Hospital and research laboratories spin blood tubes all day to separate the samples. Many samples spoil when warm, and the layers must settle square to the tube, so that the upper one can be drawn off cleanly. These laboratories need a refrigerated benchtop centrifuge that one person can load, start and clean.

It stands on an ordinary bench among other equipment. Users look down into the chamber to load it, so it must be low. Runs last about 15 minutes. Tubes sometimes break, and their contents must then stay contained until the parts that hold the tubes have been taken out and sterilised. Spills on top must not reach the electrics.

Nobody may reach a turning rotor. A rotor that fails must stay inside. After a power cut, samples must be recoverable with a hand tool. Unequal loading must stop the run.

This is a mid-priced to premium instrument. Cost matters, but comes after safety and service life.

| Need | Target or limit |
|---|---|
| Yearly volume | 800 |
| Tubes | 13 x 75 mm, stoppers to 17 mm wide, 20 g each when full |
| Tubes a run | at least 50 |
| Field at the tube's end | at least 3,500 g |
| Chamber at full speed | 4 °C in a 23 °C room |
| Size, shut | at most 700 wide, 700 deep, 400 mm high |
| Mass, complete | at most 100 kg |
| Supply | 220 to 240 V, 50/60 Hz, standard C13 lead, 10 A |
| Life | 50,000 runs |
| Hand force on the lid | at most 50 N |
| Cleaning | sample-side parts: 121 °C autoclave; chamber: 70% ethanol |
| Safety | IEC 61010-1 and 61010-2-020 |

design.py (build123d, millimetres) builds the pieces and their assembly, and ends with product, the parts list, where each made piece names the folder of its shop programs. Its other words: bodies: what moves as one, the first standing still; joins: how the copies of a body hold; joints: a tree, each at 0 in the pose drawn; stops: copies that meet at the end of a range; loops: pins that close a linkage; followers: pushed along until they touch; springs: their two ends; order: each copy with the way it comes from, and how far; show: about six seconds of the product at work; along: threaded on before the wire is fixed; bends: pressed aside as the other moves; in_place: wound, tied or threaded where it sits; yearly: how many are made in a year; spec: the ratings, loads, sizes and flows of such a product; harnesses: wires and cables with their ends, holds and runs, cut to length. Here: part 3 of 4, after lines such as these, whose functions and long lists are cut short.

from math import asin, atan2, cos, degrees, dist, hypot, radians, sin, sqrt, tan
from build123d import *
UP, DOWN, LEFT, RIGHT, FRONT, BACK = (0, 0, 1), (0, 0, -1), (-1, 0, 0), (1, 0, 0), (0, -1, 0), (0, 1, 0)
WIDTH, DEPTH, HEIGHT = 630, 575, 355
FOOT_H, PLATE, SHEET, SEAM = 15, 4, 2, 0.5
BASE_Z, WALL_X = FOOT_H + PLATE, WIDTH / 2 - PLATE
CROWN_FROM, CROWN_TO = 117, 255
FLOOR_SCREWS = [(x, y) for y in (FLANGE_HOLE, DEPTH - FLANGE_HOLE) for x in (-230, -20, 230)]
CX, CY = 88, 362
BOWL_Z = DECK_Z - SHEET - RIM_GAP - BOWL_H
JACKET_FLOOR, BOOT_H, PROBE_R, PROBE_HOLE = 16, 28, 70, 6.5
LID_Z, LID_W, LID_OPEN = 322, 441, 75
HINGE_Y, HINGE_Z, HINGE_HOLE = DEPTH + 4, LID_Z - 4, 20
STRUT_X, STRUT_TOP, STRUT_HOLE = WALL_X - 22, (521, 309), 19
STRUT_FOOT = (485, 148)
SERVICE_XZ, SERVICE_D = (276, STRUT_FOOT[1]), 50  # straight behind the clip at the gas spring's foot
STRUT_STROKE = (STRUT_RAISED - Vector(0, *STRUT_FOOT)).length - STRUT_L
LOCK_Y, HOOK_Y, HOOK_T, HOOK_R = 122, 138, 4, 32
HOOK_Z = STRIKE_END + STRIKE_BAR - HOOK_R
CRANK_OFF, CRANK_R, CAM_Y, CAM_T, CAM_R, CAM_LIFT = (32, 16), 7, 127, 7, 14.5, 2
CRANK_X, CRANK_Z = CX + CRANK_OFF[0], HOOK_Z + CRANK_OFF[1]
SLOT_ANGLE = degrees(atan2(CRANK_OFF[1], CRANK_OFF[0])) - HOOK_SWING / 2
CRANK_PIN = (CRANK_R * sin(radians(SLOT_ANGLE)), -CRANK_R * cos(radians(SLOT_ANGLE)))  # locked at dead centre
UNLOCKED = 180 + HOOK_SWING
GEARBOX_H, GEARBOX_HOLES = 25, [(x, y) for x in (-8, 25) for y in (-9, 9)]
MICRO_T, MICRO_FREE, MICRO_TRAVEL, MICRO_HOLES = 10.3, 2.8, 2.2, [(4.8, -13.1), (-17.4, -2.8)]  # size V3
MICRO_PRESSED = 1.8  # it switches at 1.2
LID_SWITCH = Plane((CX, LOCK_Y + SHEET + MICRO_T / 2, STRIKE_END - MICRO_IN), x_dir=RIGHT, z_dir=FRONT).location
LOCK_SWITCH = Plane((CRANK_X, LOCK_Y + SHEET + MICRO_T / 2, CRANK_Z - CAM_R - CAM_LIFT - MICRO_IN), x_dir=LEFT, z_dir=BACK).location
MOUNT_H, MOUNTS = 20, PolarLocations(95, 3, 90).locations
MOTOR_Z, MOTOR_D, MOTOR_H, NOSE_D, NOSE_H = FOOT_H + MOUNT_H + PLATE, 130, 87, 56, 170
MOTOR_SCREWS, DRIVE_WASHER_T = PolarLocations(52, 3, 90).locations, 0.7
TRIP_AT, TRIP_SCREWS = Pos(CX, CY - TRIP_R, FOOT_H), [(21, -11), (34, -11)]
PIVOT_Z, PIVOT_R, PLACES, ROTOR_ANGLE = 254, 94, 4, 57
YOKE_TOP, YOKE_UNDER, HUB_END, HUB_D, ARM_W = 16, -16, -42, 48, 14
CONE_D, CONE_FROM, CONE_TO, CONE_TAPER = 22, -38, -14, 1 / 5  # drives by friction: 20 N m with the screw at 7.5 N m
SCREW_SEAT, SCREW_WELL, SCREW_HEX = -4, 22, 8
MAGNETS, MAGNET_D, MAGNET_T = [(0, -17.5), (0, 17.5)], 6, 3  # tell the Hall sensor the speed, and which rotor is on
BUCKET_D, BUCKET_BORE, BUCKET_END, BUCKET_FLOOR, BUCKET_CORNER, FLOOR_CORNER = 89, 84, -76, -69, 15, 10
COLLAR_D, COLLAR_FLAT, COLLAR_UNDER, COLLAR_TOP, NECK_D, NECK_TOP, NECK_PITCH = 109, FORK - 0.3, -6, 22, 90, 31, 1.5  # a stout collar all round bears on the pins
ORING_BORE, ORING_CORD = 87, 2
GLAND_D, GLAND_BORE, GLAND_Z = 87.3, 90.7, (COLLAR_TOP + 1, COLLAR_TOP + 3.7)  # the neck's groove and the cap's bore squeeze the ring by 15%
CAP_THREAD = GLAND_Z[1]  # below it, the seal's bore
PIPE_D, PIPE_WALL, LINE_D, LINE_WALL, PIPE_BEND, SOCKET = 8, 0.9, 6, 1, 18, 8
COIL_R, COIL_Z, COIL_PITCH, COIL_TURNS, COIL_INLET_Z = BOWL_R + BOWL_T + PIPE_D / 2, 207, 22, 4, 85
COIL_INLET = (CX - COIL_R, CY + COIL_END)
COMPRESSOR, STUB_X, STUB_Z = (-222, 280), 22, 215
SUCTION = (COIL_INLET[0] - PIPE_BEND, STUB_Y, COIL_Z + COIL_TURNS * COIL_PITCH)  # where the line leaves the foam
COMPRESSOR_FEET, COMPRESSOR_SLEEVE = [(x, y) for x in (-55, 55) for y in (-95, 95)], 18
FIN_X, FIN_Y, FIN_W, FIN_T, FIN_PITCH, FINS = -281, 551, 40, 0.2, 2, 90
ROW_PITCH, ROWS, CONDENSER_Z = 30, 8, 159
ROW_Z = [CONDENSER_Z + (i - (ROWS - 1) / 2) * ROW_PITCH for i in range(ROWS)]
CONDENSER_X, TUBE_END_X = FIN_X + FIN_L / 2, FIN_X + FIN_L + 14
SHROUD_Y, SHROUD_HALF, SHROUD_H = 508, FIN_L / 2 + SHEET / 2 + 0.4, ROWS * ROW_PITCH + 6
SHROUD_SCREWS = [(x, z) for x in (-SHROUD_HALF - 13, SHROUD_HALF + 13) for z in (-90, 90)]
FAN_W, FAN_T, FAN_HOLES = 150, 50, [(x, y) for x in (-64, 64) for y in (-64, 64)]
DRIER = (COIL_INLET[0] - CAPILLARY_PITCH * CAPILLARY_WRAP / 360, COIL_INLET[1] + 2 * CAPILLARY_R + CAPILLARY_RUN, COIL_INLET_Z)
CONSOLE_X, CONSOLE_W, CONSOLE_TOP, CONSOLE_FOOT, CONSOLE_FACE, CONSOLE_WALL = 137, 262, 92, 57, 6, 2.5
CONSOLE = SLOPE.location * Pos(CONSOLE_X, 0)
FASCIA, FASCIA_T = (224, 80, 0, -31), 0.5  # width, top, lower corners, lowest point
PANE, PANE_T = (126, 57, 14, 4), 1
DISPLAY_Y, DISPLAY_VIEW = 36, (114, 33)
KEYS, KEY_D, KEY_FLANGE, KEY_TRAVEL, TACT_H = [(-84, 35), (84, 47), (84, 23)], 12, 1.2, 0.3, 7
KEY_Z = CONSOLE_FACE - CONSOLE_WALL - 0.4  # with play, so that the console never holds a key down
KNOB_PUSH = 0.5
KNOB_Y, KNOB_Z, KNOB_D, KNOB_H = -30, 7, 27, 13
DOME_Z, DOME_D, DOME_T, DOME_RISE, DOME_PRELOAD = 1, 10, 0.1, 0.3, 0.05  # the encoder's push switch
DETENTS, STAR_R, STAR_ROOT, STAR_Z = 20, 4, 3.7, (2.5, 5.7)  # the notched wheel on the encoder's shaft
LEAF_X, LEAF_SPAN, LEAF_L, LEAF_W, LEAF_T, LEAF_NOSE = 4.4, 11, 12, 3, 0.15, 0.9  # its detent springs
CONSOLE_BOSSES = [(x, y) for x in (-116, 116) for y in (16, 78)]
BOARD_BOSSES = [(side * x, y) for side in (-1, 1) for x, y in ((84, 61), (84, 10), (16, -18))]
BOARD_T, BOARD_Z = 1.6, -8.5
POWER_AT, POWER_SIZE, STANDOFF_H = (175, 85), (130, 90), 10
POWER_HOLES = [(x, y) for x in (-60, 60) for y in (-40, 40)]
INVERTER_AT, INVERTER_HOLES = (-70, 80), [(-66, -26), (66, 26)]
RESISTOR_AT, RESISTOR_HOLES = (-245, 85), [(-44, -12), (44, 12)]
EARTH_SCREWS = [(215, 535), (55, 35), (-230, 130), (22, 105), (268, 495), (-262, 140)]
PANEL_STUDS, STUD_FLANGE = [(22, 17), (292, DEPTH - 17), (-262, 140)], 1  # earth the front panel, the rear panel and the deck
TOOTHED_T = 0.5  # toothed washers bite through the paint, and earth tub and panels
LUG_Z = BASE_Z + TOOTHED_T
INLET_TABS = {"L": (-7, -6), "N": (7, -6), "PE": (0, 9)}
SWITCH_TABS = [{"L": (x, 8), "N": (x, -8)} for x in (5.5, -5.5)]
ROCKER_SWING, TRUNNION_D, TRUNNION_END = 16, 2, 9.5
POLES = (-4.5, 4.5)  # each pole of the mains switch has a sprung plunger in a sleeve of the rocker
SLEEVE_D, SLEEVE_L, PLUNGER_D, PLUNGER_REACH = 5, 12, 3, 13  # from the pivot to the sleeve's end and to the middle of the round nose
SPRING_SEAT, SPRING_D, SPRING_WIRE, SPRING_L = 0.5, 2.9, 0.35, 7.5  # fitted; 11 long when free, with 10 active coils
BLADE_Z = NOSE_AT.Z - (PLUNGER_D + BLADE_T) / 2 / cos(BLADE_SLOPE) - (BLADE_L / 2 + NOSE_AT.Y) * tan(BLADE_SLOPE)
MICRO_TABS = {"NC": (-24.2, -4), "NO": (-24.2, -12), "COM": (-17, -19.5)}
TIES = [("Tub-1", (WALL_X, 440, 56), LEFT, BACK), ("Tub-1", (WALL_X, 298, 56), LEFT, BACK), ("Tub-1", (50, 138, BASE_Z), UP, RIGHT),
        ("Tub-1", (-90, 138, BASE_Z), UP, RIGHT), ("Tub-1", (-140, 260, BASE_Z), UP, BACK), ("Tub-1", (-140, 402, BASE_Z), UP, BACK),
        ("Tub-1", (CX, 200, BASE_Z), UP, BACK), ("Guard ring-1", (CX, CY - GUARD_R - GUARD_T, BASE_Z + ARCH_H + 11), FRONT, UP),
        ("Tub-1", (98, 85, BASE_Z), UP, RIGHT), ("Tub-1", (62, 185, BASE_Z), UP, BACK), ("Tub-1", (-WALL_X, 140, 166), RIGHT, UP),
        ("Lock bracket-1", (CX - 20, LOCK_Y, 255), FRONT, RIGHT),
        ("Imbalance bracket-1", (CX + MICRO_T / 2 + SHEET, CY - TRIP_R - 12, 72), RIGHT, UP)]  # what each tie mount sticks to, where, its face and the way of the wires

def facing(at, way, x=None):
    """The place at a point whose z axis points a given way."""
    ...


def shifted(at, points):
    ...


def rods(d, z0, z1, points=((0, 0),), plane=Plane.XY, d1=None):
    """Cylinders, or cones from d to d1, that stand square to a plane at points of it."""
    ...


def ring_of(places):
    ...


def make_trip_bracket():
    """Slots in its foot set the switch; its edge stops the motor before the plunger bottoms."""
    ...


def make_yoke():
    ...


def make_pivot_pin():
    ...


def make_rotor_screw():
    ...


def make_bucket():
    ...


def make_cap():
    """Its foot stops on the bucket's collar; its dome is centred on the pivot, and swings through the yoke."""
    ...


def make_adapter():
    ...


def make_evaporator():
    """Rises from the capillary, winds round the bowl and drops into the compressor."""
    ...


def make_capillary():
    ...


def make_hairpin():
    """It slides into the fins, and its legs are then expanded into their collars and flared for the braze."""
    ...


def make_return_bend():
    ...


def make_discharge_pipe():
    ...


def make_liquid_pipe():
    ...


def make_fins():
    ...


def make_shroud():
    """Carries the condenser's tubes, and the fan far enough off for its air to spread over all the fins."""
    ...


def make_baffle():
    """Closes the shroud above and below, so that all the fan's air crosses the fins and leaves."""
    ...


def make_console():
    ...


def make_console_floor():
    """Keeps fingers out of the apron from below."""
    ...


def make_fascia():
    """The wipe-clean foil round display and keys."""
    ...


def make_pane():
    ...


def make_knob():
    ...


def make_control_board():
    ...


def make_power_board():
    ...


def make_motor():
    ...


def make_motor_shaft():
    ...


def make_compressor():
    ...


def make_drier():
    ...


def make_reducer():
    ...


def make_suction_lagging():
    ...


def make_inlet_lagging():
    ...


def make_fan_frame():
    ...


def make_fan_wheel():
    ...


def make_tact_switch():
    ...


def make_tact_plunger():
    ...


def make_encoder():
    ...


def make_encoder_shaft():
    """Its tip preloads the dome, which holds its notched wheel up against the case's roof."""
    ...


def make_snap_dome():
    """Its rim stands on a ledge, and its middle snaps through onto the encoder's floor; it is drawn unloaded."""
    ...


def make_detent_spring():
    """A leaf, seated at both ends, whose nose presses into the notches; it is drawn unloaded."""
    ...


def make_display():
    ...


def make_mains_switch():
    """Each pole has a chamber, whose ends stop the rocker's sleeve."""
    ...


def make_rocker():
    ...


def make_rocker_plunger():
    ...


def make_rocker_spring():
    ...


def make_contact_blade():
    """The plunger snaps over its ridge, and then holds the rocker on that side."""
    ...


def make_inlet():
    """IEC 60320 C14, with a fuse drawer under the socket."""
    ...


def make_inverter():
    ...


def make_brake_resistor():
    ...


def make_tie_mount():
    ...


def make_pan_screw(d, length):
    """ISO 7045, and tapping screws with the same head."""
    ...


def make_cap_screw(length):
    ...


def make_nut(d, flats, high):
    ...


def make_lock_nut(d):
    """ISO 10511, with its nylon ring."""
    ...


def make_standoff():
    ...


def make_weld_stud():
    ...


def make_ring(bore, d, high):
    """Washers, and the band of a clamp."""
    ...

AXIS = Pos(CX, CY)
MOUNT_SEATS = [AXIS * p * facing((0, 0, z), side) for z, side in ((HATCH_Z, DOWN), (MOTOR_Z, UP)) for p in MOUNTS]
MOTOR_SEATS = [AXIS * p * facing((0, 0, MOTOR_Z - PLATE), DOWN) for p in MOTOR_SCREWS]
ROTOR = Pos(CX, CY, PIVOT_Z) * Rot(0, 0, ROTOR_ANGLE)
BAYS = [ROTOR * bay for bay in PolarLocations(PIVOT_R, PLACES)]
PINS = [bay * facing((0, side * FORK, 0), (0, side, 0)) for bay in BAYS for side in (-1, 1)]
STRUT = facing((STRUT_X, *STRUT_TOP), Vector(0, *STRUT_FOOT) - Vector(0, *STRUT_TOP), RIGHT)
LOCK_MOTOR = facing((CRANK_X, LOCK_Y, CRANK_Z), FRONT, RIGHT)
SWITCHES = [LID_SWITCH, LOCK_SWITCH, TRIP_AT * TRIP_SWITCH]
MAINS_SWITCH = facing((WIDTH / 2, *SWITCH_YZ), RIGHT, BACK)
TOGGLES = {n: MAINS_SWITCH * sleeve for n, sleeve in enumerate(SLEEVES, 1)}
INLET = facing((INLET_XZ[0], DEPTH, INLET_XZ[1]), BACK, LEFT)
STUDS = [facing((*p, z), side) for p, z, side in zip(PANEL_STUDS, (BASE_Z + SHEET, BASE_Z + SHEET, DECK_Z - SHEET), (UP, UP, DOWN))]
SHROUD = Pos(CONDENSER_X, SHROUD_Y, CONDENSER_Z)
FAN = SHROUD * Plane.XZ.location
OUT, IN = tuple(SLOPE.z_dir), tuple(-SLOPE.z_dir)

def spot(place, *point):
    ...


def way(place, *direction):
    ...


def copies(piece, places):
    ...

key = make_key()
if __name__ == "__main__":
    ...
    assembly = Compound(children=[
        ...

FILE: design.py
        *copies(make_ring(6.4, 11, DRIVE_WASHER_T), MOUNT_SEATS + MOTOR_SEATS),  # Drive lock washer
        *copies(make_cap_screw(10), [seat * Pos(0, 0, DRIVE_WASHER_T) for seat in MOUNT_SEATS]),  # Mount screw
        *copies(make_cap_screw(16), [seat * Pos(0, 0, DRIVE_WASHER_T) for seat in MOTOR_SEATS]),  # Motor screw
        AXIS * Pos(0, 0, MOTOR_Z) * make_motor(),  # Motor-1
        ROTOR * make_motor_shaft(),  # Motor shaft-1
        TRIP_AT * make_trip_bracket(),  # Imbalance bracket-1

        ROTOR * make_yoke(),  # Rotor yoke-1
        *copies(make_pivot_pin(), PINS),  # Pivot pin
        *copies(rods(MAGNET_D, 0, MAGNET_T)[0], [ROTOR * Pos(*p, HUB_END) for p in MAGNETS]),  # Rotor magnet
        ROTOR * Pos(0, 0, SCREW_SEAT) * make_rotor_screw(),  # Rotor screw-1
        *copies(make_bucket(), BAYS),  # Bucket
        *copies(make_adapter(), [bay * Pos(0, 0, BUCKET_FLOOR) for bay in BAYS]),  # Adapter
        *copies(make_cap(), BAYS),  # Bucket cap
        *copies(Solid.make_torus((ORING_BORE + ORING_CORD) / 2, ORING_CORD / 2), [bay * Pos(0, 0, sum(GLAND_Z) / 2) for bay in BAYS]),  # O-ring

        Pos(*COMPRESSOR, BASE_Z) * make_compressor(),  # Compressor-1
        *copies(make_cap_screw(30), [Pos(*p, BASE_Z + COMPRESSOR_SLEEVE) for p in shifted(COMPRESSOR, COMPRESSOR_FEET)]),  # Compressor screw
        *copies(make_lock_nut(6), [facing((*p, FOOT_H), DOWN) for p in shifted(COMPRESSOR, COMPRESSOR_FEET)]),  # Compressor nut
        Pos(*COIL_INLET, COIL_INLET_Z) * make_evaporator(),  # Evaporator-1
        Pos(*COIL_INLET, COIL_INLET_Z) * make_reducer(),  # Reducer-1
        Pos(*COIL_INLET, COIL_INLET_Z + 6) * make_capillary(),  # Capillary-1
        Pos(*SUCTION) * make_suction_lagging(),  # Suction lagging-1
        Pos(*COIL_INLET, COIL_INLET_Z - 4) * make_inlet_lagging(),  # Inlet lagging-1
        Pos(*DRIER) * make_drier(),  # Drier-1
        Location() * make_discharge_pipe(),  # Discharge pipe-1
        Location() * make_liquid_pipe(),  # Liquid pipe-1
        facing((FIN_X, FIN_Y, CONDENSER_Z), RIGHT, BACK) * make_fins(),  # Condenser fins-1
        *copies(make_hairpin(), [facing((TUBE_END_X, FIN_Y, z), BACK, LEFT) for z in ROW_Z[::2]]),  # Hairpin
        *copies(make_return_bend(), [facing((TUBE_END_X - SOCKET, FIN_Y, z), FRONT, RIGHT) for z in ROW_Z[1:-1:2]]),  # Return bend
        SHROUD * make_shroud(),  # Shroud-1
        *copies(make_baffle(), [SHROUD * Pos(0, 0, z) for z in (SHROUD_H / 2, -SHROUD_H / 2 - PANE_T)]),  # Baffle
        FAN * make_fan_frame(),  # Fan frame-1
        FAN * make_fan_wheel(),  # Fan wheel-1
        *copies(make_pan_screw(4, 8), [FAN * Pos(*p, 4) for p in FAN_HOLES] + [SHROUD * facing((x, DEPTH - SHROUD_Y, z), BACK) for x, z in SHROUD_SCREWS]),  # Shroud screw

        CONSOLE * make_console(),  # Console-1
        Pos(CONSOLE_X, 0, CONSOLE_FOOT + 1) * make_console_floor(),  # Console floor-1
        CONSOLE * Pos(0, 0, CONSOLE_FACE - FASCIA_T) * make_fascia(),  # Fascia-1
        CONSOLE * Pos(0, 0, CONSOLE_FACE - FASCIA_T) * make_pane(),  # Display pane-1
        CONSOLE * Pos(*KEYS[0], KEY_Z) * key,  # Start key-1
        CONSOLE * Pos(*KEYS[1], KEY_Z) * key,  # Open key-1
        CONSOLE * Pos(*KEYS[2], KEY_Z) * key,  # Stop key-1
        CONSOLE * Pos(0, KNOB_Y, KNOB_Z) * make_knob(),  # Knob-1
        CONSOLE * Pos(0, 0, BOARD_Z - BOARD_T) * make_control_board(),  # Control board-1
        CONSOLE * Pos(0, DISPLAY_Y, BOARD_Z) * make_display(),  # Display-1
        CONSOLE * Pos(0, KNOB_Y, BOARD_Z) * make_encoder(),  # Encoder-1
        CONSOLE * Pos(0, KNOB_Y, BOARD_Z) * make_encoder_shaft(),  # Encoder shaft-1
        CONSOLE * Pos(0, KNOB_Y, BOARD_Z + DOME_Z) * make_snap_dome(),  # Snap dome-1
        *copies(make_detent_spring(), [CONSOLE * Pos(0, KNOB_Y, BOARD_Z + STAR_Z[0] + LEAF_W / 2) * p for p in PolarLocations(LEAF_X, 2)]),  # Detent spring
        *copies(make_tact_switch(), [CONSOLE * Pos(*p, BOARD_Z) for p in KEYS]),  # Tact switch
        *copies(make_tact_plunger(), [CONSOLE * Pos(*p, BOARD_Z) for p in KEYS]),  # Tact plunger
        *copies(make_pan_screw(2.9, 9.5), [CONSOLE * facing((*p, BOARD_Z - BOARD_T), DOWN) for p in BOARD_BOSSES]),  # Board screw
        *copies(make_ring(3.2, 9, 0.8), [CONSOLE * facing((*p, -SHEET), DOWN) for p in CONSOLE_BOSSES]),  # Console washer
        *copies(make_pan_screw(2.9, 6.5), [CONSOLE * facing((*p, -SHEET - 0.8), DOWN) for p in CONSOLE_BOSSES]),  # Console screw

        INLET * make_inlet(),  # Mains inlet-1
        MAINS_SWITCH * make_mains_switch(),  # Mains switch-1
        MAINS_SWITCH * make_rocker(),  # Rocker-1
        *copies(make_rocker_spring(), [at * Pos(0, 0, SPRING_SEAT) for at in TOGGLES.values()]),  # Rocker spring
        *copies(make_rocker_plunger(), TOGGLES.values()),  # Rocker plunger
        *copies(make_contact_blade(), [MAINS_SWITCH * Pos(x, 0, BLADE_Z) for x in POLES]),  # Contact blade
        *copies(make_standoff(), [Pos(*p, BASE_Z) for p in shifted(POWER_AT, POWER_HOLES)]),  # Standoff
        Pos(*POWER_AT, BASE_Z + STANDOFF_H) * make_power_board(),  # Power board-1
        *copies(make_pan_screw(3, 6), [Pos(*p, BASE_Z + STANDOFF_H + BOARD_T) for p in shifted(POWER_AT, POWER_HOLES)]),  # Standoff screw
        Pos(*INVERTER_AT, BASE_Z) * make_inverter(),  # Inverter-1
        Pos(*RESISTOR_AT, BASE_Z) * make_brake_resistor(),  # Brake resistor-1
        *copies(make_pan_screw(4, 8), [Pos(*p, BASE_Z + 3) for p in shifted(INVERTER_AT, INVERTER_HOLES) + shifted(RESISTOR_AT, RESISTOR_HOLES)] + [TRIP_AT * Pos(*p, SHEET) for p in TRIP_SCREWS]),  # Base screw
        *copies(make_pan_screw(4, 8), [Pos(*p, LUG_Z + 1) for p in EARTH_SCREWS]),  # Earth screw
        *copies(make_ring(4.3, 8, TOOTHED_T), [Pos(*p, BASE_Z) for p in EARTH_SCREWS] + [Pos(*p, FOOT_H - TOOTHED_T) for p in FLOOR_SCREWS] + [stud * Pos(0, 0, STUD_FLANGE) for stud in STUDS]),  # Lock washer
        *copies(make_weld_stud(), STUDS),  # Earth stud
        *copies(make_nut(4, 7, 3.2), [stud * Pos(0, 0, STUD_FLANGE + TOOTHED_T + 1) for stud in STUDS]),  # Earth nut
        *copies(make_tie_mount(), [facing(*place) for _, *place in TIES]),  # Tie mount
    ])


def each(name, last, first=1):
    return [f"{name}-{i}" for i in range(first, last + 1)]


def made(folder, material, finish, **more):
    return {"folder": folder, "material": material, "finish": finish, **more}


def bought(name, material, finish, grams, **more):
    return {"bought": name, "material": material, "finish": finish, "grams": grams, **more}


def threads(male, d, pitch, z0, z1, points=((0, 0),)):
    return [{"male": male, "d": d, "pitch": pitch, "from": [x, y, z0], "to": [x, y, z1]} for x, y, *_ in points]


def joint(name, kind, on, at, axis, span=None, **more):
    return {"name": name, "type": kind, "on": on, "moves": name, "at": at, "axis": axis, **({"range": span} if span else {}), **more}


def put(names, side=UP, travel=40, **more):
    return {"put": [names] if isinstance(names, str) else names, "from": side, "travel": travel, **more}


def group(name, first, *steps):
    return {"group": name, "steps": [{"put": [first]}, *steps]}


def earthed(n):
    """The steps that give a panel its earth stud."""
    return [put(name, way(STUDS[n - 1], *UP)) for name in (f"Earth stud-{n}", f"Lock washer-{12 + n}", f"Earth nut-{n}")]


def act(name, moved, start, stop, grip, at, hold, by, curve):
    return {"act": name, "joint": moved, "from": start, "to": stop, "grip": grip, "at": at, "hold": hold, "by": by, "curve": curve, "source": "worked"}


def end(on, by, at, out, row=None, pitch=5):
    return {"on": on, "by": by, "at": at, "out": out, **({"row": row, "pitch": pitch} if row else {})}


def spades(on, place, tabs, width=6.3):
    """Push-on receptacles on the tabs of a snap-in unit, or on the narrow tabs of a microswitch."""
    z, out = (-27, DOWN) if width == 6.3 else (0, LEFT)
    pins = {name: spot(place, *tab, z) for name, tab in tabs.items()}
    return {**end(on, f"spade {width}", [sum(v) / len(v) for v in zip(*pins.values())], way(place, *out)), "pins": pins}


def contact(n, throw):
    return spades(f"Microswitch-{n}", SWITCHES[n - 1], {tab: MICRO_TABS[tab] for tab in (throw, "COM")}, 4.8)


def earth(n, out):
    return end(f"Earth screw-{n}", "ring M4", (*EARTH_SCREWS[n - 1], LUG_Z), out) | {"row": UP}


def inverter(x, y, z, out):
    return end("Inverter-1", "ferrule", spot(Pos(*INVERTER_AT, BASE_Z), x, y, z), out, BACK)


def socket(board, ref):
    return {"board": f"{board} board-1", "ref": ref}


def tied(*numbers, over=8):
    return {f"t{n}": {"tie": f"Tie mount-{n}", "at": spot(facing(*TIES[n - 1][1:]), 0, 0, over), "along": TIES[n - 1][3]} for n in numbers}


def wires(a, b, size, amps, *cores):
    """Each core is "net, pin at a, pin at b, colour"."""
    return [[net, f"{a}.{i}", f"{b}.{k}", f"{size} {colour}", amps] for net, i, k, colour in map(str.split, cores)]


def harness(name, after, ends, runs, leads, **more):
    return {"name": name, "after": after, "ends": ends, "runs": runs, "wires": leads, **more}


def bond(n, name, after, out, base_out, *run, **more):
    """The earth wire from a panel's stud to the base."""
    lug = end(f"Earth stud-{n}", "ring M4", spot(STUDS[n - 1], 0, 0, STUD_FLANGE + TOOTHED_T), out) | {"row": way(STUDS[n - 1], *UP)}
    return harness(name, after, {"panel": lug, "base": earth(n + 3, base_out)}, [["panel", *run, "base"]], wires("panel", "base", "1 mm2", 0, "PE 1 1 green-yellow"), **more)


HARNESSES = [
    bond(1, "Front earth", "@deck", BACK, FRONT, 125, [12, 55, 50]),
    bond(2, "Rear earth", "Mains switch-1", FRONT, BACK, 62, [288, 520, 28]),
    bond(3, "Deck earth", "@deck", LEFT, LEFT, 175, "t11", 170, holds=tied(11, over=7)),
    harness("Mains", "Mains switch-1",
            {"inlet": spades("Mains inlet-1", INLET, {pole: INLET_TABS[pole] for pole in "LN"}), "switch": spades("Mains switch-1", MAINS_SWITCH, SWITCH_TABS[0])},
            [["inlet", 112, "t1", 144, "t2", 146, [258, 205, 46], "switch"]], wires("inlet", "switch", "1 mm2", 6.5, "L_IN L L brown", "N_IN N N blue"), holds=tied(1, 2)),
    harness("Earth", "Mains switch-1", {"inlet": spades("Mains inlet-1", INLET, {"PE": INLET_TABS["PE"]}), "base": earth(1, RIGHT)},
            [["inlet", 100, [252, 516, 50], "base"]], wires("inlet", "base", "1 mm2", 0, "PE PE 1 green-yellow")),
    harness("Board supply", "Mains switch-1", {"switch": spades("Mains switch-1", MAINS_SWITCH, SWITCH_TABS[1]), "board": socket("Power", "J1")},
            [["switch", 110, [228, 138, 70], "board"]], wires("switch", "board", "1 mm2", 6.5, "L L 1 brown", "N N 2 blue")),

    harness("Inverter supply", "Mains switch-1", {"board": socket("Power", "J2") | {"keyed": "red housing"}, "inverter": inverter(60, -15, 55, RIGHT), "base": earth(2, BACK)},
            [["board", 140, [160, 100, 75], "t9", 95, "fork", 37, "inverter"], ["base", 70, "fork"]],
            wires("board", "inverter", "1 mm2", 4.7, "L_DRIVE 1 3 brown", "N 2 2 blue") + wires("base", "inverter", "1 mm2", 0, "PE 1 1 green-yellow"),
            holds={**tied(9), "fork": {"at": [30, 65, 72], "along": RIGHT}}),
    harness("Motor cable", "Mains switch-1", {"inverter": inverter(60, 18, 55, RIGHT), "motor": end("Motor-1", "ferrule", (CX - 40, CY - 72, 78), FRONT, RIGHT)},
            [["inverter", 140, "t10", 120, "motor"]], [], holds=tied(10, over=9),
            cables=[{"kind": "4x0.75 screened cable", "from": "inverter", "to": "motor", "cores": [
                [net, str(i), str(i), colour, amps] for i, (net, colour, amps) in enumerate((("U", "brown", 2.6), ("V", "black", 2.6), ("W", "grey", 2.6), ("PE", "green-yellow", 0)), 1)]}]),
    harness("Brake", "Mains switch-1", {"resistor": end("Brake resistor-1", "lead", (RESISTOR_AT[0] + 37, RESISTOR_AT[1], BASE_Z + 13), RIGHT, BACK), "inverter": inverter(-60, 5, 55, LEFT)},
            [["resistor", 90, "inverter"]], wires("resistor", "inverter", "0.75 mm2 silicone", 0.6, "BRAKE_A 1 1 white", "BRAKE_B 2 2 white")),
    harness("Brake cut-out", "Mains switch-1", {"resistor": end("Brake resistor-1", "lead", (RESISTOR_AT[0] + 37, RESISTOR_AT[1] - 13, BASE_Z + 13), RIGHT, BACK, 3), "inverter": inverter(-60, -20, 75, LEFT)},
            [{"via": ["resistor", 108, "inverter"], "cover": "grey sleeve"}], wires("resistor", "inverter", "AWG22 silicone", 0.01, "BRAKE_HOT 1 1 black", "GND 2 2 black")),
    harness("Cooling", "Mains switch-1",
            {"j3": socket("Power", "J3"), "j4": socket("Power", "J4"), "base": earth(3, RIGHT), "compressor": end("Compressor-1", "ferrule", (COMPRESSOR[0], COMPRESSOR[1] - 118, 100), FRONT, RIGHT, 8),
             "fan": end("Fan frame-1", "lead", spot(FAN, 0, 1 - FAN_W / 2, FAN_T / 2), DOWN, BACK, 3)},
            [["j3", 95, [135, 125, 80], "join", 65, "t3", 142, "t4", 58, "fork", 120, [-205, 135, 85], "compressor"], ["j4", 56, "join"], ["base", 80, "fork"],
             ["fork", 140, [-160, 160, 35], "t5", 144, "t6", 130, "fan"]],
            wires("j3", "compressor", "0.75 mm2", 1.6, "L_COOL 1 1 brown", "N 2 2 blue") + wires("j4", "fan", "0.75 mm2", 0.2, "L_FUSED 1 1 brown", "N 2 2 blue")
            + [wire for unit in ("compressor", "fan") for wire in wires("base", unit, "0.75 mm2", 0, "PE 1 3 green-yellow")],
            holds={**tied(3, 4, 5, 6), "join": {"at": [100, 134, 55], "along": [1, 0, 0.6]}, "fork": {"at": [-145, 138, 32], "along": RIGHT}}),
    harness("Sensors", "Mains switch-1",
            {"board": socket("Control", "J3"), "motor": end("Motor-1", "ferrule", (CX - 28, CY - 72, 100), FRONT, RIGHT, 3.5), "trip": contact(3, "NC"),
             "probe": end("Temperature probe-1", "lead", (CX, CY - PROBE_R, BOWL_Z - 8), DOWN, RIGHT, 1.5)},
            [{"via": ["board", 170, "t8", 162, "t7", 52, "fork"], "cover": "grey sleeve"}, {"via": ["fork", 85, "motor"], "cover": "grey sleeve"}, ["fork", 60, "trip"], ["fork", 60, "t13", 90, [102, 286, 122], "probe"]],
            wires("board", "motor", "AWG24", 0.02, "+5V 1 1 red", "TACHO 2 2 white", "GND 3 3 black", "HOT 4 4 orange") + wires("board", "trip", "AWG22", 0.01, "TRIP 5 NC violet", "GND 6 COM black")
            + wires("board", "probe", "AWG26", 0.01, "NTC 7 1 grey", "GND 8 2 grey"),
            holds={**tied(7, 8), **tied(13, over=6.5), "fork": {"at": [80, 245, 42], "along": [0, 1, 1]}}),
    harness("Lock", "Hook-1",
            {"board": socket("Control", "J2"), "motor": end("Lock motor-1", "solder", spot(LOCK_MOTOR, 59, -12.2, GEARBOX_H / 2), DOWN, RIGHT, 4),
             "lid": contact(1, "NO"), "lock": contact(2, "NO")},
            [["board", 110, "fork", 110, "t12", 85, [26, 120, 270], "lid"], ["fork", 50, "motor"], ["fork", 65, [178, 128, 245], "lock"]],
            wires("board", "motor", "AWG22", 0.3, "LOCK_A 1 1 red", "LOCK_B 2 2 white") + wires("board", "lock", "AWG22", 0.04, "LOCKED 3 NO orange", "SHUT 4 COM violet")
            + wires("board", "lid", "AWG22", 0.04, "SHUT 5 NO violet", "GND 6 COM black"), holds={**tied(12, over=7), "fork": {"at": [165, 108, 222], "along": [0, 0.5, 1]}}),
    harness("Link", "@deck", {"control": socket("Control", "J1"), "power": socket("Power", "J5")}, [{"via": ["control", 265, "power"], "cover": "grey sleeve"}],
            wires("control", "power", "AWG24", 0.5, "COOL 1 1 white", "DRIVE 2 2 orange", "+12V 3 3 red", "GND 4 4 black")),
    harness("Bus", "@deck", {"control": socket("Control", "J4"), "inverter": inverter(40, 0, 138, UP)}, [{"via": ["control", 195, "inverter"], "cover": "twisted"}],
            wires("control", "inverter", "AWG24", 0.02, "BUS_A 1 1 white", "BUS_B 2 2 violet", "GND 3 3 black")),
]

PAINT, ZINC, STEEL, MILD = "#d9d9d9 paint", "zinc steel", "steel DC01", "mild steel S235"
DRIVE_MOTOR = "three-phase induction motor 230 V 80 Hz 600 W, 1.2 N m to 4700 rpm, field weakened to 15300 rpm, cone shaft, with thermal switch, and Hall sensor in its nose"
LOCK_DRIVE = "worm gear motor 12 V 30 rpm, 0.5 N m, 46 x 32, short shaft 6 mm, hex socket in the worm shaft"
GAS_SPRING = "gas spring 6/15, stroke 80, length 235, 400 N, clevis and eye"
MICROSWITCH, HINGE, FAN_UNIT = "snap-action microswitch V3, plunger, 5 A 250 V, tabs 4.8, common tab bent", "steel butt hinge 40 x 60 x 3, countersunk M5", "axial fan 150 x 50, 230 V 30 W"
ROCKER, TACT = "rocker switch 2-pole with thermal breaker, 250 V 10 A, for panels to 6 mm, 6 N, plunger springs 0.92 N/mm, free length 11", "tact switch 6 x 6 x 7, 2.5 N"
ENCODER = f"incremental encoder for boards, {DETENTS} detents, 12 N mm, 6 mm D shaft, with push switch, 5.5 N"
TOGGLE_PARTS, LEAVES = each("Rocker spring", 2) + each("Rocker plunger", 2) + each("Contact blade", 2), each("Detent spring", 2)
STRUT_PARTS, LAGGINGS = ["Gas spring tube-1", "Gas spring rod-1"], ["Suction lagging-1", "Inlet lagging-1"]
KEY_NAMES = ("Start key", "Open key", "Stop key")
LID_GRIP, KEY_CLICK = (CONSOLE_X, CROWN_FROM, LID_Z + 15), [[0, 0], [0.2, 2.5], [0.25, 1.5], [KEY_TRAVEL, 3]]
OPENED = {"lock": UNLOCKED, "lid": LID_OPEN}
SWUNG, HANGING = [{f"bucket {i + 1}": angle for i in range(PLACES)} for angle in (90, 0)]

product = {
    "name": "Refrigerated benchtop centrifuge",
    "yearly": 800,
    "pieces": {
        "Tub": made("tub", MILD, PAINT),
        "Guard ring": made("guard_ring", "structural steel S355", PAINT),
        "Notch plate": made("notch_plate", "structural steel S355", PAINT),
        "Strut stud": made("strut_stud", "structural steel S355", PAINT),
        "Wall lug": made("wall_lug", MILD, PAINT),
        "Release tube": made("release_tube", MILD, PAINT),
        "Front panel": made("front_panel", STEEL, PAINT),
        "Rear panel": made("rear_panel", STEEL, PAINT),
        "Deck": made("deck", STEEL, PAINT),
        "Front seal": made("front_seal", "rubber EPDM", "black rubber"),
        "Cover": made("cover", "cast polyurethane", PAINT),
        "Lid": made("lid", "cast polyurethane", PAINT),
        "Lid plate": made("lid_plate", MILD, ZINC),
        "Window": made("window", "PC", "clear"),
        "Strut bracket": made("strut_bracket", MILD, ZINC),
        "Strike": made("strike", "stainless steel 303", "stainless steel"),
        "Lock bracket": made("lock_bracket", STEEL, ZINC),
        "Lock cheek": made("lock_cheek", STEEL, ZINC),
        "Hook": made("hook", "wear steel 450 HB", "blackened steel"),
        "Hook post": made("hook_post", "stainless steel 303", "stainless steel"),
        "Crank": made("crank", "brass C360", "brass"),
        "Bowl": made("bowl", "stainless steel 304", "stainless steel"),
        "Insulation": made("insulation", "foam", "#e8d48a plastic"),
        "Gasket": made("gasket", "rubber EPDM", "black rubber"),
        "Boot": made("boot", "rubber EPDM", "black rubber"),
        "Drive hatch": made("drive_hatch", MILD, ZINC),
        "Motor plate": made("motor_plate", MILD, ZINC),
        "Imbalance bracket": made("imbalance_bracket", STEEL, ZINC),
        "Rotor yoke": made("rotor_yoke", "alloy steel 34CrNiMo6", "black paint"),  # the blank comes quenched and tempered to a yield of 800 MPa at least
        "Pivot pin": made("pivot_pin", "stainless steel 17-4PH", "stainless steel"),  # the bar comes aged to H1025
        "Rotor screw": made("rotor_screw", "stainless steel 17-4PH", "stainless steel"),
        "Bucket": made("bucket", "aluminium 7075-T6", "black anodised aluminium"),
        "Adapter": made("adapter", "PP medical", "#e6e2d0 plastic"),
        "Bucket cap": made("bucket_cap", "PSU", "clear", threads=threads(False, NECK_D, NECK_PITCH, CAP_THREAD, NECK_TOP)),
        "Evaporator": made("evaporator", "copper", "copper"),
        "Capillary": made("capillary", "copper", "copper", flexible=True),  # soft copper, whose coil is sprung by hand into its two sockets
        "Discharge pipe": made("discharge_pipe", "copper", "copper"),
        "Liquid pipe": made("liquid_pipe", "copper", "copper"),
        "Hairpin": made("hairpin", "copper", "copper", set=True),
        "Return bend": made("return_bend", "copper", "copper"),
        "Condenser fins": made("condenser_fins", "aluminium 1050-H14", "aluminium"),
        "Shroud": made("shroud", "galvanised steel DX51D", ZINC),
        "Baffle": made("baffle", "PC", "#b2b3b7 plastic"),
        "Console": made("console", "ABS V0", "#b2b3b7 plastic"),
        "Console floor": made("console_floor", "PC", "#b2b3b7 plastic"),
        "Fascia": made("fascia", "PET", "#d8dae6 plastic"),
        "Display pane": made("display_pane", "PC", "clear"),
        **{name: made("key", "PC", colour + " plastic") for name, colour in zip(KEY_NAMES, ("#35c474", "#d9ae7c", "#9a3548"))},  # translucent, lit from the board
        "Knob": made("knob", "ABS", "#2456c8 plastic"),
        "Control board": made("control_board", "FR4", "green plastic"),
        "Power board": made("power_board", "FR4", "green plastic"),

        "Motor": bought(DRIVE_MOTOR, "aluminium", "aluminium", 5500, threads=threads(False, 6, 1, 0, 14, ring_of(MOTOR_SCREWS))),
        "Motor shaft": bought(DRIVE_MOTOR, "alloy steel 42CrMo4", "steel", 520, threads=threads(False, 8, 1.25, CONE_TO, CONE_TO - 18)),
        "Rubber mount": bought("rubber buffer mount 25 x 20 M6, two tapped holes", "rubber NR", "black rubber", 26,
                               threads=threads(False, 6, 1, 0, 6) + threads(False, 6, 1, MOUNT_H, MOUNT_H - 6)),
        "Foot": bought("rubber foot with stud 30 x 15, M8 x 20, 40 kg", "rubber NR", "#4a4a4a rubber", 26, threads=threads(True, 8, 1.25, 0, 20)),
        "Compressor": bought("hermetic compressor R134a 230 V 280 W, with starter and overload protector", MILD, "black paint", 8500),
        "Drier": bought("filter drier 15 g, 6 mm to capillary", "copper", "copper", 40),
        "Reducer": bought("brazing reducer 8 mm to capillary", "copper", "copper", 3),
        "Suction lagging": bought("closed-cell pipe insulation 8 x 9, slit, self-sealing, 425 long", "foam", "black rubber", 12),
        "Inlet lagging": bought("closed-cell pipe insulation 8 x 9, slit, self-sealing, 61 long", "foam", "black rubber", 2),
        "Fan frame": bought(FAN_UNIT, "aluminium", "black paint", 650),
        "Fan wheel": bought(FAN_UNIT, "PBT-GF30", "black plastic", 150),
        "Hinge base": bought(HINGE, MILD, ZINC, 32),
        "Hinge leaf": bought(HINGE, MILD, ZINC, 26),
        "Gas spring tube": bought(GAS_SPRING, MILD, "black paint", 75),
        "Gas spring rod": bought(GAS_SPRING, "steel C45", "chrome", 30),
        "Clevis pin": bought("clevis pin 6 x 15 with groove", "steel C45", ZINC, 4),
        "Lock motor": bought(LOCK_DRIVE, "zinc", "zinc", 150, threads=threads(False, 3, 0.5, 0, 5, GEARBOX_HOLES)),
        "Lock motor shaft": bought(LOCK_DRIVE, "steel C45", "steel", 8),
        "Microswitch": bought(MICROSWITCH, "PBT-GF30", "black plastic", 6),
        "Microswitch plunger": bought(MICROSWITCH, "acetal (POM)", "red plastic", 0.1),
        "Tact switch": bought(TACT, "PA6", "black plastic", 0.3),
        "Tact plunger": bought(TACT, "PA6", "black plastic", 0.1),
        "Encoder": bought(ENCODER, "zinc", "zinc", 4),
        "Encoder shaft": bought(ENCODER, "aluminium", "aluminium", 2),
        "Snap dome": bought(ENCODER, "stainless spring steel 301", "stainless steel", 0.06, flexible=True),
        "Detent spring": bought(ENCODER, "stainless spring steel 301", "stainless steel", 0.05, flexible=True),
        "Display": bought("backlit LCD module 128 x 42, SPI, 5 V 0.3 W", "glass", "#8e9c94 plastic", 60),
        "Mains switch": bought(ROCKER, "PA6", "black plastic", 28),
        "Rocker": bought(ROCKER, "PA6", "white plastic", 3),
        "Rocker spring": bought(ROCKER, "spring steel", "steel", 0.07),
        "Rocker plunger": bought(ROCKER, "PA6", "white plastic", 0.05),
        "Contact blade": bought(ROCKER, "brass C260", "brass", 0.2),
        "Mains inlet": bought("IEC appliance inlet C14, 10 A, with fuse, snap-in, 2 mm panel", "PA6", "black plastic", 40),
        "Inverter": bought("built-in inverter 230 V 750 W, to 400 Hz, with EMC filter and brake chopper", "PC-ABS V0", "dark grey plastic", 1100),
        "Brake resistor": bought("brake resistor 200 ohm 80 W, aluminium case, with thermal switch", "aluminium", "aluminium", 150),
        "Temperature probe": bought("NTC temperature probe 10k, 5 mm sleeve, with leads", "stainless steel 304", "stainless steel", 3),
        "Standoff": bought("hexagon standoff M3 x 10, male and female", "brass C360", "brass", 2, threads=threads(True, 3, 0.5, 0, -6) + threads(False, 3, 0.5, STANDOFF_H, 3)),
        "Tie mount": bought("adhesive cable tie mount 19 x 19", "PA6", "white plastic", 1),
        "Release plug": bought("hole plug for 8 mm", "LDPE", "#e4e4e4 plastic", 0.4),
        "Service plug": bought(f"hole plug for {SERVICE_D} mm", "LDPE", "#e4e4e4 plastic", 6),
        "Cover cap": bought("push-on cover cap for M4 pan heads", "LDPE", "#dcdcdc plastic", 0.2),
        **{name: {"bought": size} for size, names in {
            "ISO7045 M3x6": ("Gearbox screw", "Standoff screw"), "ISO7045 M3x20": ("Switch screw",), "ISO7045 M4x12": ("Floor screw",), "ISO7045 M5x8": ("Deck screw",),
            "ISO7045 M4x8": ("Cover screw", "Front screw", "Shroud screw", "Base screw", "Earth screw"), "ISO10642 M5x12": ("Sunk screw", "Strike screw"),
            "ISO4762 M6x10": ("Mount screw",), "ISO4762 M6x16": ("Motor screw",), "ISO4762 M6x30": ("Compressor screw",), "ISO4026 M3x8": ("Set screw",),
            "TAPPING 2.9x9.5": ("Board screw",), "TAPPING 2.9x6.5": ("Console screw",), "ISO2338 4x14": ("Crank pin",), "MAGNET 6x3": ("Rotor magnet",),
            "ISO7040 M8": ("Foot nut",), "ISO7040 M6": ("Post nut", "Compressor nut"), "ISO10511 M3": ("Switch nut",), "ISO4032 M4": ("Earth nut",), "ISO7045 M5x10": ("Lug screw", "Lock screw", "Hatch screw"),
            "CLINCH M4": ("Clinch nut M4",), "CLINCH M5": ("Clinch nut M5",), "DIN6799 5": ("E-clip",)}.items() for name in names},
        "O-ring": {"bought": f"ORING {ORING_BORE}x{ORING_CORD}", "material": "rubber EPDM", "finish": "black rubber"},
        "Earth stud": bought("weld stud M4 x 10, ISO 13918 PT, steel 4.8, copper plated", MILD, "copper plated steel", 0.9, threads=threads(True, 4, 0.7, 2, 10)),
        "Cover insert": bought("cast-in brass insert M4 x 8", "brass C360", "brass", 0.6, threads=threads(False, 4, 0.7, 0, -8)),
        "Lock washer": bought("toothed lock washer DIN 6798 A 4.3", "spring steel", ZINC, 0.1),
        "Drive lock washer": bought("toothed lock washer DIN 6798 A 6.4", "spring steel", ZINC, 0.3),
        "Boot clamp": bought("low-profile stepless hose clamp 60 x 7", "stainless steel 304", "stainless steel", 6),
        "Console washer": bought("large washer M3, 9 x 0.8", MILD, ZINC, 0.4),
    },
    "bodies": {
        "frame": ["Tub-1"],
        "lid": ["Lid-1", "Lid plate-1", *each("Window", 2), "Strut bracket-1", "Strike-1", *each("Strike screw", 2), *each("Hinge leaf", 2), *each("Sunk screw", 6)],
        "strut": ["Gas spring tube-1", "Clevis pin-1", "E-clip-2"],
        "strut rod": ["Gas spring rod-1"],
        "lock": ["Lock motor shaft-1", "Crank-1", "Crank pin-1", "Set screw-1"],
        "hook": ["Hook-1"],
        "lid switch": ["Microswitch plunger-1"],
        "lock switch": ["Microswitch plunger-2"],
        "rotor": ["Motor shaft-1", "Rotor yoke-1", *each("Pivot pin", 8), *each("Rotor magnet", 2)],  # the yoke lifts off the cone once its screw is out
        "rotor screw": ["Rotor screw-1"],
        **{f"bucket {i}": [f"Bucket-{i}", f"Adapter-{i}", f"O-ring-{i}"] + [f"Bucket cap-{i}"] * (i > 1) for i in range(1, PLACES + 1)},
        "cap": ["Bucket cap-1"],
        **{name.lower(): [f"{name}-1", f"Tact plunger-{i + 1}"] for i, name in enumerate(KEY_NAMES)},
        "knob": ["Knob-1", "Encoder shaft-1"],
        "rocker": ["Rocker-1", *each("Rocker spring", 2)],
        **{f"rocker plunger {n}": [f"Rocker plunger-{n}"] for n in TOGGLES},
        "fan": ["Fan wheel-1"],
    },
    "joins": [
        *[[name, "Tub-1", "weld"] for name in ("Guard ring-1", "Strut stud-1", "Release tube-1", *each("Wall lug", 2))], ["Notch plate-1", "Guard ring-1", "weld"],  # MAG fillets
        *[[nut, sheet, "press"] for sheet, nuts in (("Front panel-1", each("Clinch nut M4", 3)), ("Rear panel-1", each("Clinch nut M4", 6, 4)), ("Lock cheek-1", each("Clinch nut M5", 8, 7)),
                                                    ("Deck-1", each("Clinch nut M4", 9, 7) + each("Clinch nut M5", 6))) for nut in nuts],
        *[[nut, "Shroud-1", "press"] for nut in each("Clinch nut M4", 17, 10)],
        *[[f"Earth stud-{i}", sheet, "weld"] for i, sheet in enumerate(("Front panel-1", "Rear panel-1", "Deck-1"), 1)],
        *[["Cover-1", insert, "overmould"] for insert in each("Cover insert", 4)],
        *[[f"Cover cap-{i}", f"Front screw-{i}", "press"] for i in (1, 2, 3)],
        ["Lid-1", "Lid plate-1", "overmould"], *[[pane, "Lid-1", "glue"] for pane in each("Window", 2)], ["Release plug-1", "Release tube-1", "press"], ["Service plug-1", "Rear panel-1", "snap"],
        ["Crank pin-1", "Crank-1", "press"],
        ["Evaporator-1", "Bowl-1", "solder"], ["Insulation-1", "Bowl-1", "overmould"], ["Insulation-1", "Guard ring-1", "glue"], ["Boot-1", "Bowl-1", "glue"], ["Boot clamp-1", "Boot-1", "clamp"],
        *[[lagging, "Evaporator-1", "glue"] for lagging in LAGGINGS], ["Front seal-1", "Deck-1", "glue"], ["Gasket-1", "Deck-1", "snap"], ["Temperature probe-1", "Boot-1", "snap"],
        *[[pin, "Rotor yoke-1", "press"] for pin in each("Pivot pin", 8)], *[[magnet, "Rotor yoke-1", "glue"] for magnet in each("Rotor magnet", 2)],
        *[[f"Adapter-{i}", f"Bucket-{i}", "rests"] for i in range(1, PLACES + 1)],
        *[[baffle, "Shroud-1", "glue"] for baffle in each("Baffle", 2)],
        *[[tube, "Condenser fins-1", "crimp"] for tube in each("Hairpin", 4)],
        *[[f"Return bend-{i}", f"Hairpin-{i + k}", "solder"] for i in (1, 2, 3) for k in (0, 1)],  # these and the next eight joints are brazed by torch
        *[[a, b, "solder"] for a, b in (("Compressor-1", "Discharge pipe-1"), ("Discharge pipe-1", "Hairpin-4"), ("Hairpin-1", "Liquid pipe-1"), ("Liquid pipe-1", "Drier-1"),
                                        ("Drier-1", "Capillary-1"), ("Capillary-1", "Reducer-1"), ("Reducer-1", "Evaporator-1"), ("Evaporator-1", "Compressor-1"))],
        *[[part, "Console-1", "glue"] for part in ("Console floor-1", "Fascia-1", "Display pane-1")], ["Knob-1", "Encoder shaft-1", "press"],
        *[[part, "Control board-1", "solder"] for part in ("Display-1", "Encoder-1", *each("Tact switch", 3))],
        ["Mains inlet-1", "Rear panel-1", "snap"], ["Mains switch-1", "Tub-1", "snap"],
        *[[f"Tie mount-{i}", tie[0], "glue"] for i, tie in enumerate(TIES, 1)],
    ],
    "joints": [
        joint("lock", "hinge", "frame", (CRANK_X, CAM_Y, CRANK_Z), FRONT, holds_by=["Lock motor-1", "Lock motor shaft-1"]),
        joint("hook", "hinge", "frame", (CX, HOOK_Y, HOOK_Z), FRONT),
        joint("lid", "hinge", "frame", (CX, HINGE_Y, HINGE_Z), LEFT, [0, LID_OPEN], after={"lock": UNLOCKED}, holds_by=STRUT_PARTS),
        joint("strut", "hinge", "lid", (STRUT_X, *STRUT_TOP), RIGHT),
        joint("strut rod", "slide", "strut", (STRUT_X, *STRUT_FOOT), way(STRUT, *UP), [0, STRUT_STROKE]),
        joint("lid switch", "slide", "frame", spot(LID_SWITCH), UP, [MICRO_PRESSED - MICRO_TRAVEL, MICRO_PRESSED]),
        joint("lock switch", "slide", "frame", spot(LOCK_SWITCH), UP, [MICRO_PRESSED - MICRO_TRAVEL, MICRO_PRESSED]),
        joint("rotor", "hinge", "frame", (CX, CY, MOTOR_Z + MOTOR_H), DOWN),
        joint("rotor screw", "screw", "rotor", spot(ROTOR), UP, [0, 3600], pitch=1.25, comes_out=True, after=OPENED),
        *[joint(f"bucket {i + 1}", "hinge", "rotor", spot(bay), way(bay, *FRONT), [0, 90], holds_by="load", lifts_off=True) for i, bay in enumerate(BAYS)],
        joint("cap", "screw", "bucket 1", spot(BAYS[0]), UP, [0, 2520], pitch=NECK_PITCH, comes_out=True, after=OPENED),
        *[joint(name.lower(), "slide", "frame", spot(CONSOLE, *at), IN, [0, KEY_TRAVEL]) for name, at in zip(KEY_NAMES, KEYS)],
        joint("knob", "turn-slide", "frame", spot(CONSOLE, 0, KNOB_Y), IN, [0, KNOB_PUSH]),
        joint("rocker", "hinge", "frame", spot(MAINS_SWITCH), BACK, [0, ROCKER_SWING]),
        *[joint(f"rocker plunger {n}", "slide", "rocker", spot(at, 0, 0, SLEEVE_L), way(at, *UP), [-1, 0]) for n, at in TOGGLES.items()],
        joint("fan", "hinge", "frame", spot(FAN, 0, 0, 25), FRONT),
    ],
    # Shut, the lid lies on the gasket's bent lip; the solid root stops it 0.3 lower
    "stops": [{"joint": "lid", "at": 0, "between": ["Lid-1", "Gasket-1"]}, {"joint": "lid", "at": LID_OPEN, "between": ["Gas spring rod-1", "Gas spring tube-1"]},
              *[{"joint": "rocker", "at": at, "between": ["Rocker-1", "Mains switch-1"]} for at in (0, ROCKER_SWING)]],
    "loops": [
        {"between": ["strut rod", "frame"], "at": (STRUT_X, *STRUT_FOOT), "axis": RIGHT},
        {"between": ["hook", "lock"], "type": "slot", "at": (CRANK_X + CRANK_PIN[0], HOOK_Y + HOOK_T / 2, CRANK_Z + CRANK_PIN[1]), "axis": FRONT,
         "along": (cos(radians(SLOT_ANGLE)), 0, sin(radians(SLOT_ANGLE)))},
    ],
    "followers": [{"joint": "lid switch", "between": ["Microswitch plunger-1", "Strike-1"], "toward": 1},
                  {"joint": "lock switch", "between": ["Microswitch plunger-2", "Crank-1"], "toward": 1},
                  *[{"joint": f"rocker plunger {n}", "between": [f"Rocker plunger-{n}", f"Contact blade-{n}"], "toward": 1} for n in TOGGLES]],
    "springs": [{"copy": f"Rocker spring-{n}", "from": ["rocker", spot(at, 0, 0, SPRING_SEAT)], "to": [f"rocker plunger {n}", spot(at, 0, 0, SPRING_SEAT + SPRING_L)]} for n, at in TOGGLES.items()],
    "bends": [[spring, "Encoder shaft-1"] for spring in ("Snap dome-1", *LEAVES)],
    "order": [
        {"put": ["Tub-1"]}, put(["Strut stud-1", *each("Wall lug", 2)], UP, 250), put("Release tube-1", RIGHT, 130), put("Guard ring-1", UP, 350), put("Notch plate-1", UP, 350),
        put(each("Foot", 4), DOWN), put(each("Foot nut", 4) + each("Standoff", 4) + each("Lock washer", 6) + each("Tie mount", 11), UP, 350), put(each("Earth screw", 6), UP, 350),
        {"put": ["Compressor-1"], "path": [[0, 0, 20], [0, -400, 0]]}, put(["Inverter-1", "Brake resistor-1"], UP, 350), put(each("Compressor screw", 4) + each("Base screw", 4), UP, 350), put(each("Compressor nut", 4), DOWN),
        group("chamber", "Bowl-1", put("Evaporator-1", DOWN, 160), put("Reducer-1", DOWN), {"put": ["Insulation-1"], "in_place": "poured"}),
        put("@chamber", UP, 300),  # a mandrel through the hatch centres and carries the bowl until the glue has set
        group("motor", "Motor plate-1", put(["Motor-1", "Motor shaft-1"]), put(each("Drive lock washer", 9, 7), DOWN), put(each("Motor screw", 3), DOWN)),
        group("imbalance", "Imbalance bracket-1", put(["Microswitch-3", "Microswitch plunger-3"], LEFT), put(each("Switch screw", 6, 5), LEFT), put([*each("Switch nut", 6, 5), "Tie mount-13"], RIGHT)),
        group("drive", "Drive hatch-1", put(each("Rubber mount", 3)), put(each("Drive lock washer", 3), DOWN), put(each("Mount screw", 3), DOWN),
              put("@motor"), put(each("Drive lock washer", 6, 4)), put(each("Mount screw", 6, 4)), put("@imbalance", FRONT, 80), put(each("Base screw", 6, 5), UP, 130)),
        put("@drive", DOWN, 250), put(each("Hatch screw", 6), DOWN),
        group("rear", "Rear panel-1", *earthed(2), put(each("Clinch nut M4", 6, 4)), put("Mains inlet-1", BACK)),
        put("@rear", BACK, 60), put(each("Lock washer", 12, 10), DOWN), put(each("Floor screw", 6, 4), DOWN),
        group("condenser", "Shroud-1", put(each("Clinch nut M4", 13, 10), BACK, 60), put(each("Clinch nut M4", 17, 14), FRONT, 60),
              put("Condenser fins-1", BACK, 60), put(each("Hairpin", 4), LEFT, 230), put([*each("Return bend", 3), "Discharge pipe-1", "Liquid pipe-1"], RIGHT, 200),
              put(["Fan frame-1", "Fan wheel-1"], LEFT, 200), put(each("Shroud screw", 4), FRONT, 55), put("Baffle-1"), put(["Baffle-2", "Drier-1"], DOWN)),
        {"put": ["@condenser"], "path": [[0, 0, 12], [10, 0, 0], [0, 0, 340]]}, put(each("Shroud screw", 8, 5), BACK), {"put": ["Capillary-1"], "in_place": "threaded"},
        {"put": ["Suction lagging-1"], "in_place": "opened"}, {"put": ["Inlet lagging-1"], "path": [[-35, 0, 0], [0, 0, 300]]},  # closed round the lines once these are brazed
        group("boot", "Boot-1", put("Temperature probe-1")), put("@boot", UP, 220), put("Boot clamp-1", UP, 220),
        {"put": ["Power board-1"], "path": [[0, 0, 150], [-80, 0, 0], [0, 0, 200]]}, put(each("Standoff screw", 4), UP, 350),
        put(["Mains switch-1", "Rocker-1", *TOGGLE_PARTS], RIGHT), put("Release plug-1", RIGHT),
        {"put": STRUT_PARTS, "path": [[-10, 0, 0], [0, 20, 0], [0, 0, 250]]}, {"put": ["E-clip-1"], "path": [[0, 70, 0], [0, 0, 250]]},
        group("lock", "Lock bracket-1", put("Hook post-1", BACK), put(["Post nut-1", "Tie mount-12"], FRONT), put(["Lock motor-1", "Lock motor shaft-1"], FRONT),
              put(each("Gearbox screw", 4), BACK), group("crank", "Crank-1", put("Crank pin-1", BACK), put("Set screw-1")), put("@crank", BACK),
              put(["Microswitch-1", "Microswitch plunger-1"], BACK), put(["Microswitch-2", "Microswitch plunger-2"], DOWN), put(each("Switch screw", 4), BACK),
              put(each("Switch nut", 4), FRONT), put("Hook-1", BACK), group("cheek", "Lock cheek-1", put(each("Clinch nut M5", 8, 7), DOWN, 80)), put("@cheek", BACK)),
        group("cover", "Cover-1", put(each("Cover insert", 4), DOWN)),
        group("deck", "Deck-1", *earthed(3), put(each("Clinch nut M4", 9, 7), IN), put(each("Clinch nut M5", 6), FRONT), put("Front seal-1", OUT), put("@cover"), put(each("Cover screw", 4), DOWN),
              put("@lock", DOWN), put(each("Lock screw", 2))),
        put("@deck", UP, 150), put(each("Deck screw", 2) + each("Lug screw", 2), BACK), put("Gasket-1", UP, 80),
        group("board", "Control board-1", put("Display-1", OUT), put(["Encoder-1", "Encoder shaft-1", "Snap dome-1", *LEAVES], OUT), *[put([f"Tact switch-{i}", f"Tact plunger-{i}"], OUT) for i in (1, 2, 3)]),
        group("console", "Console-1", put("Console floor-1", DOWN), put("Fascia-1", OUT), put("Display pane-1", OUT), put([f"{name}-1" for name in KEY_NAMES], IN), put("@board", IN, 120),
              put(each("Board screw", 6), IN), put("Knob-1", OUT)),
        group("front", "Front panel-1", *earthed(1), put(each("Clinch nut M4", 3)), put("@console", OUT, 120), put(each("Console washer", 4), IN), put(each("Console screw", 4), IN)),
        put("@front", FRONT, 150), put(each("Lock washer", 9, 7), DOWN), put(each("Floor screw", 3), DOWN), put(each("Front screw", 3), OUT), put(each("Cover cap", 3), OUT),
        group("lid", "Lid plate-1", put("Lid-1"), put("Window-1"), put(["Window-2", "Strike-1", "Strut bracket-1"], DOWN),
              *[put([f"Hinge base-{i}", f"Hinge leaf-{i}"], DOWN) for i in (1, 2)], put(each("Sunk screw", 6) + each("Strike screw", 2), DOWN)),
        group("yoke", "Rotor yoke-1", put(each("Rotor magnet", 2), DOWN), *[{"put": [f"Pivot pin-{i + 1}"], "path": [way(pin, 0, 0, -25), [0, 0, 40]]} for i, pin in enumerate(PINS)]),
        put("@yoke", UP, 150), put("Rotor screw-1", UP, 150),
        put(each("Bucket", 4), UP, 200), put(each("Adapter", 4) + each("O-ring", 4), UP, 200), put(each("Bucket cap", 4), UP, 100),
        put("@lid", UP, 80), put(each("Sunk screw", 10, 7), BACK),  # the lid goes on with the hook swung open
        # The lid is then raised until its lug meets the clevis of the unloaded gas spring, and pinned above the deck
        put("Clevis pin-1", LEFT, 20), put("E-clip-2", BACK, 15), put("Service plug-1", BACK),
    ],
    "harnesses": HARNESSES,
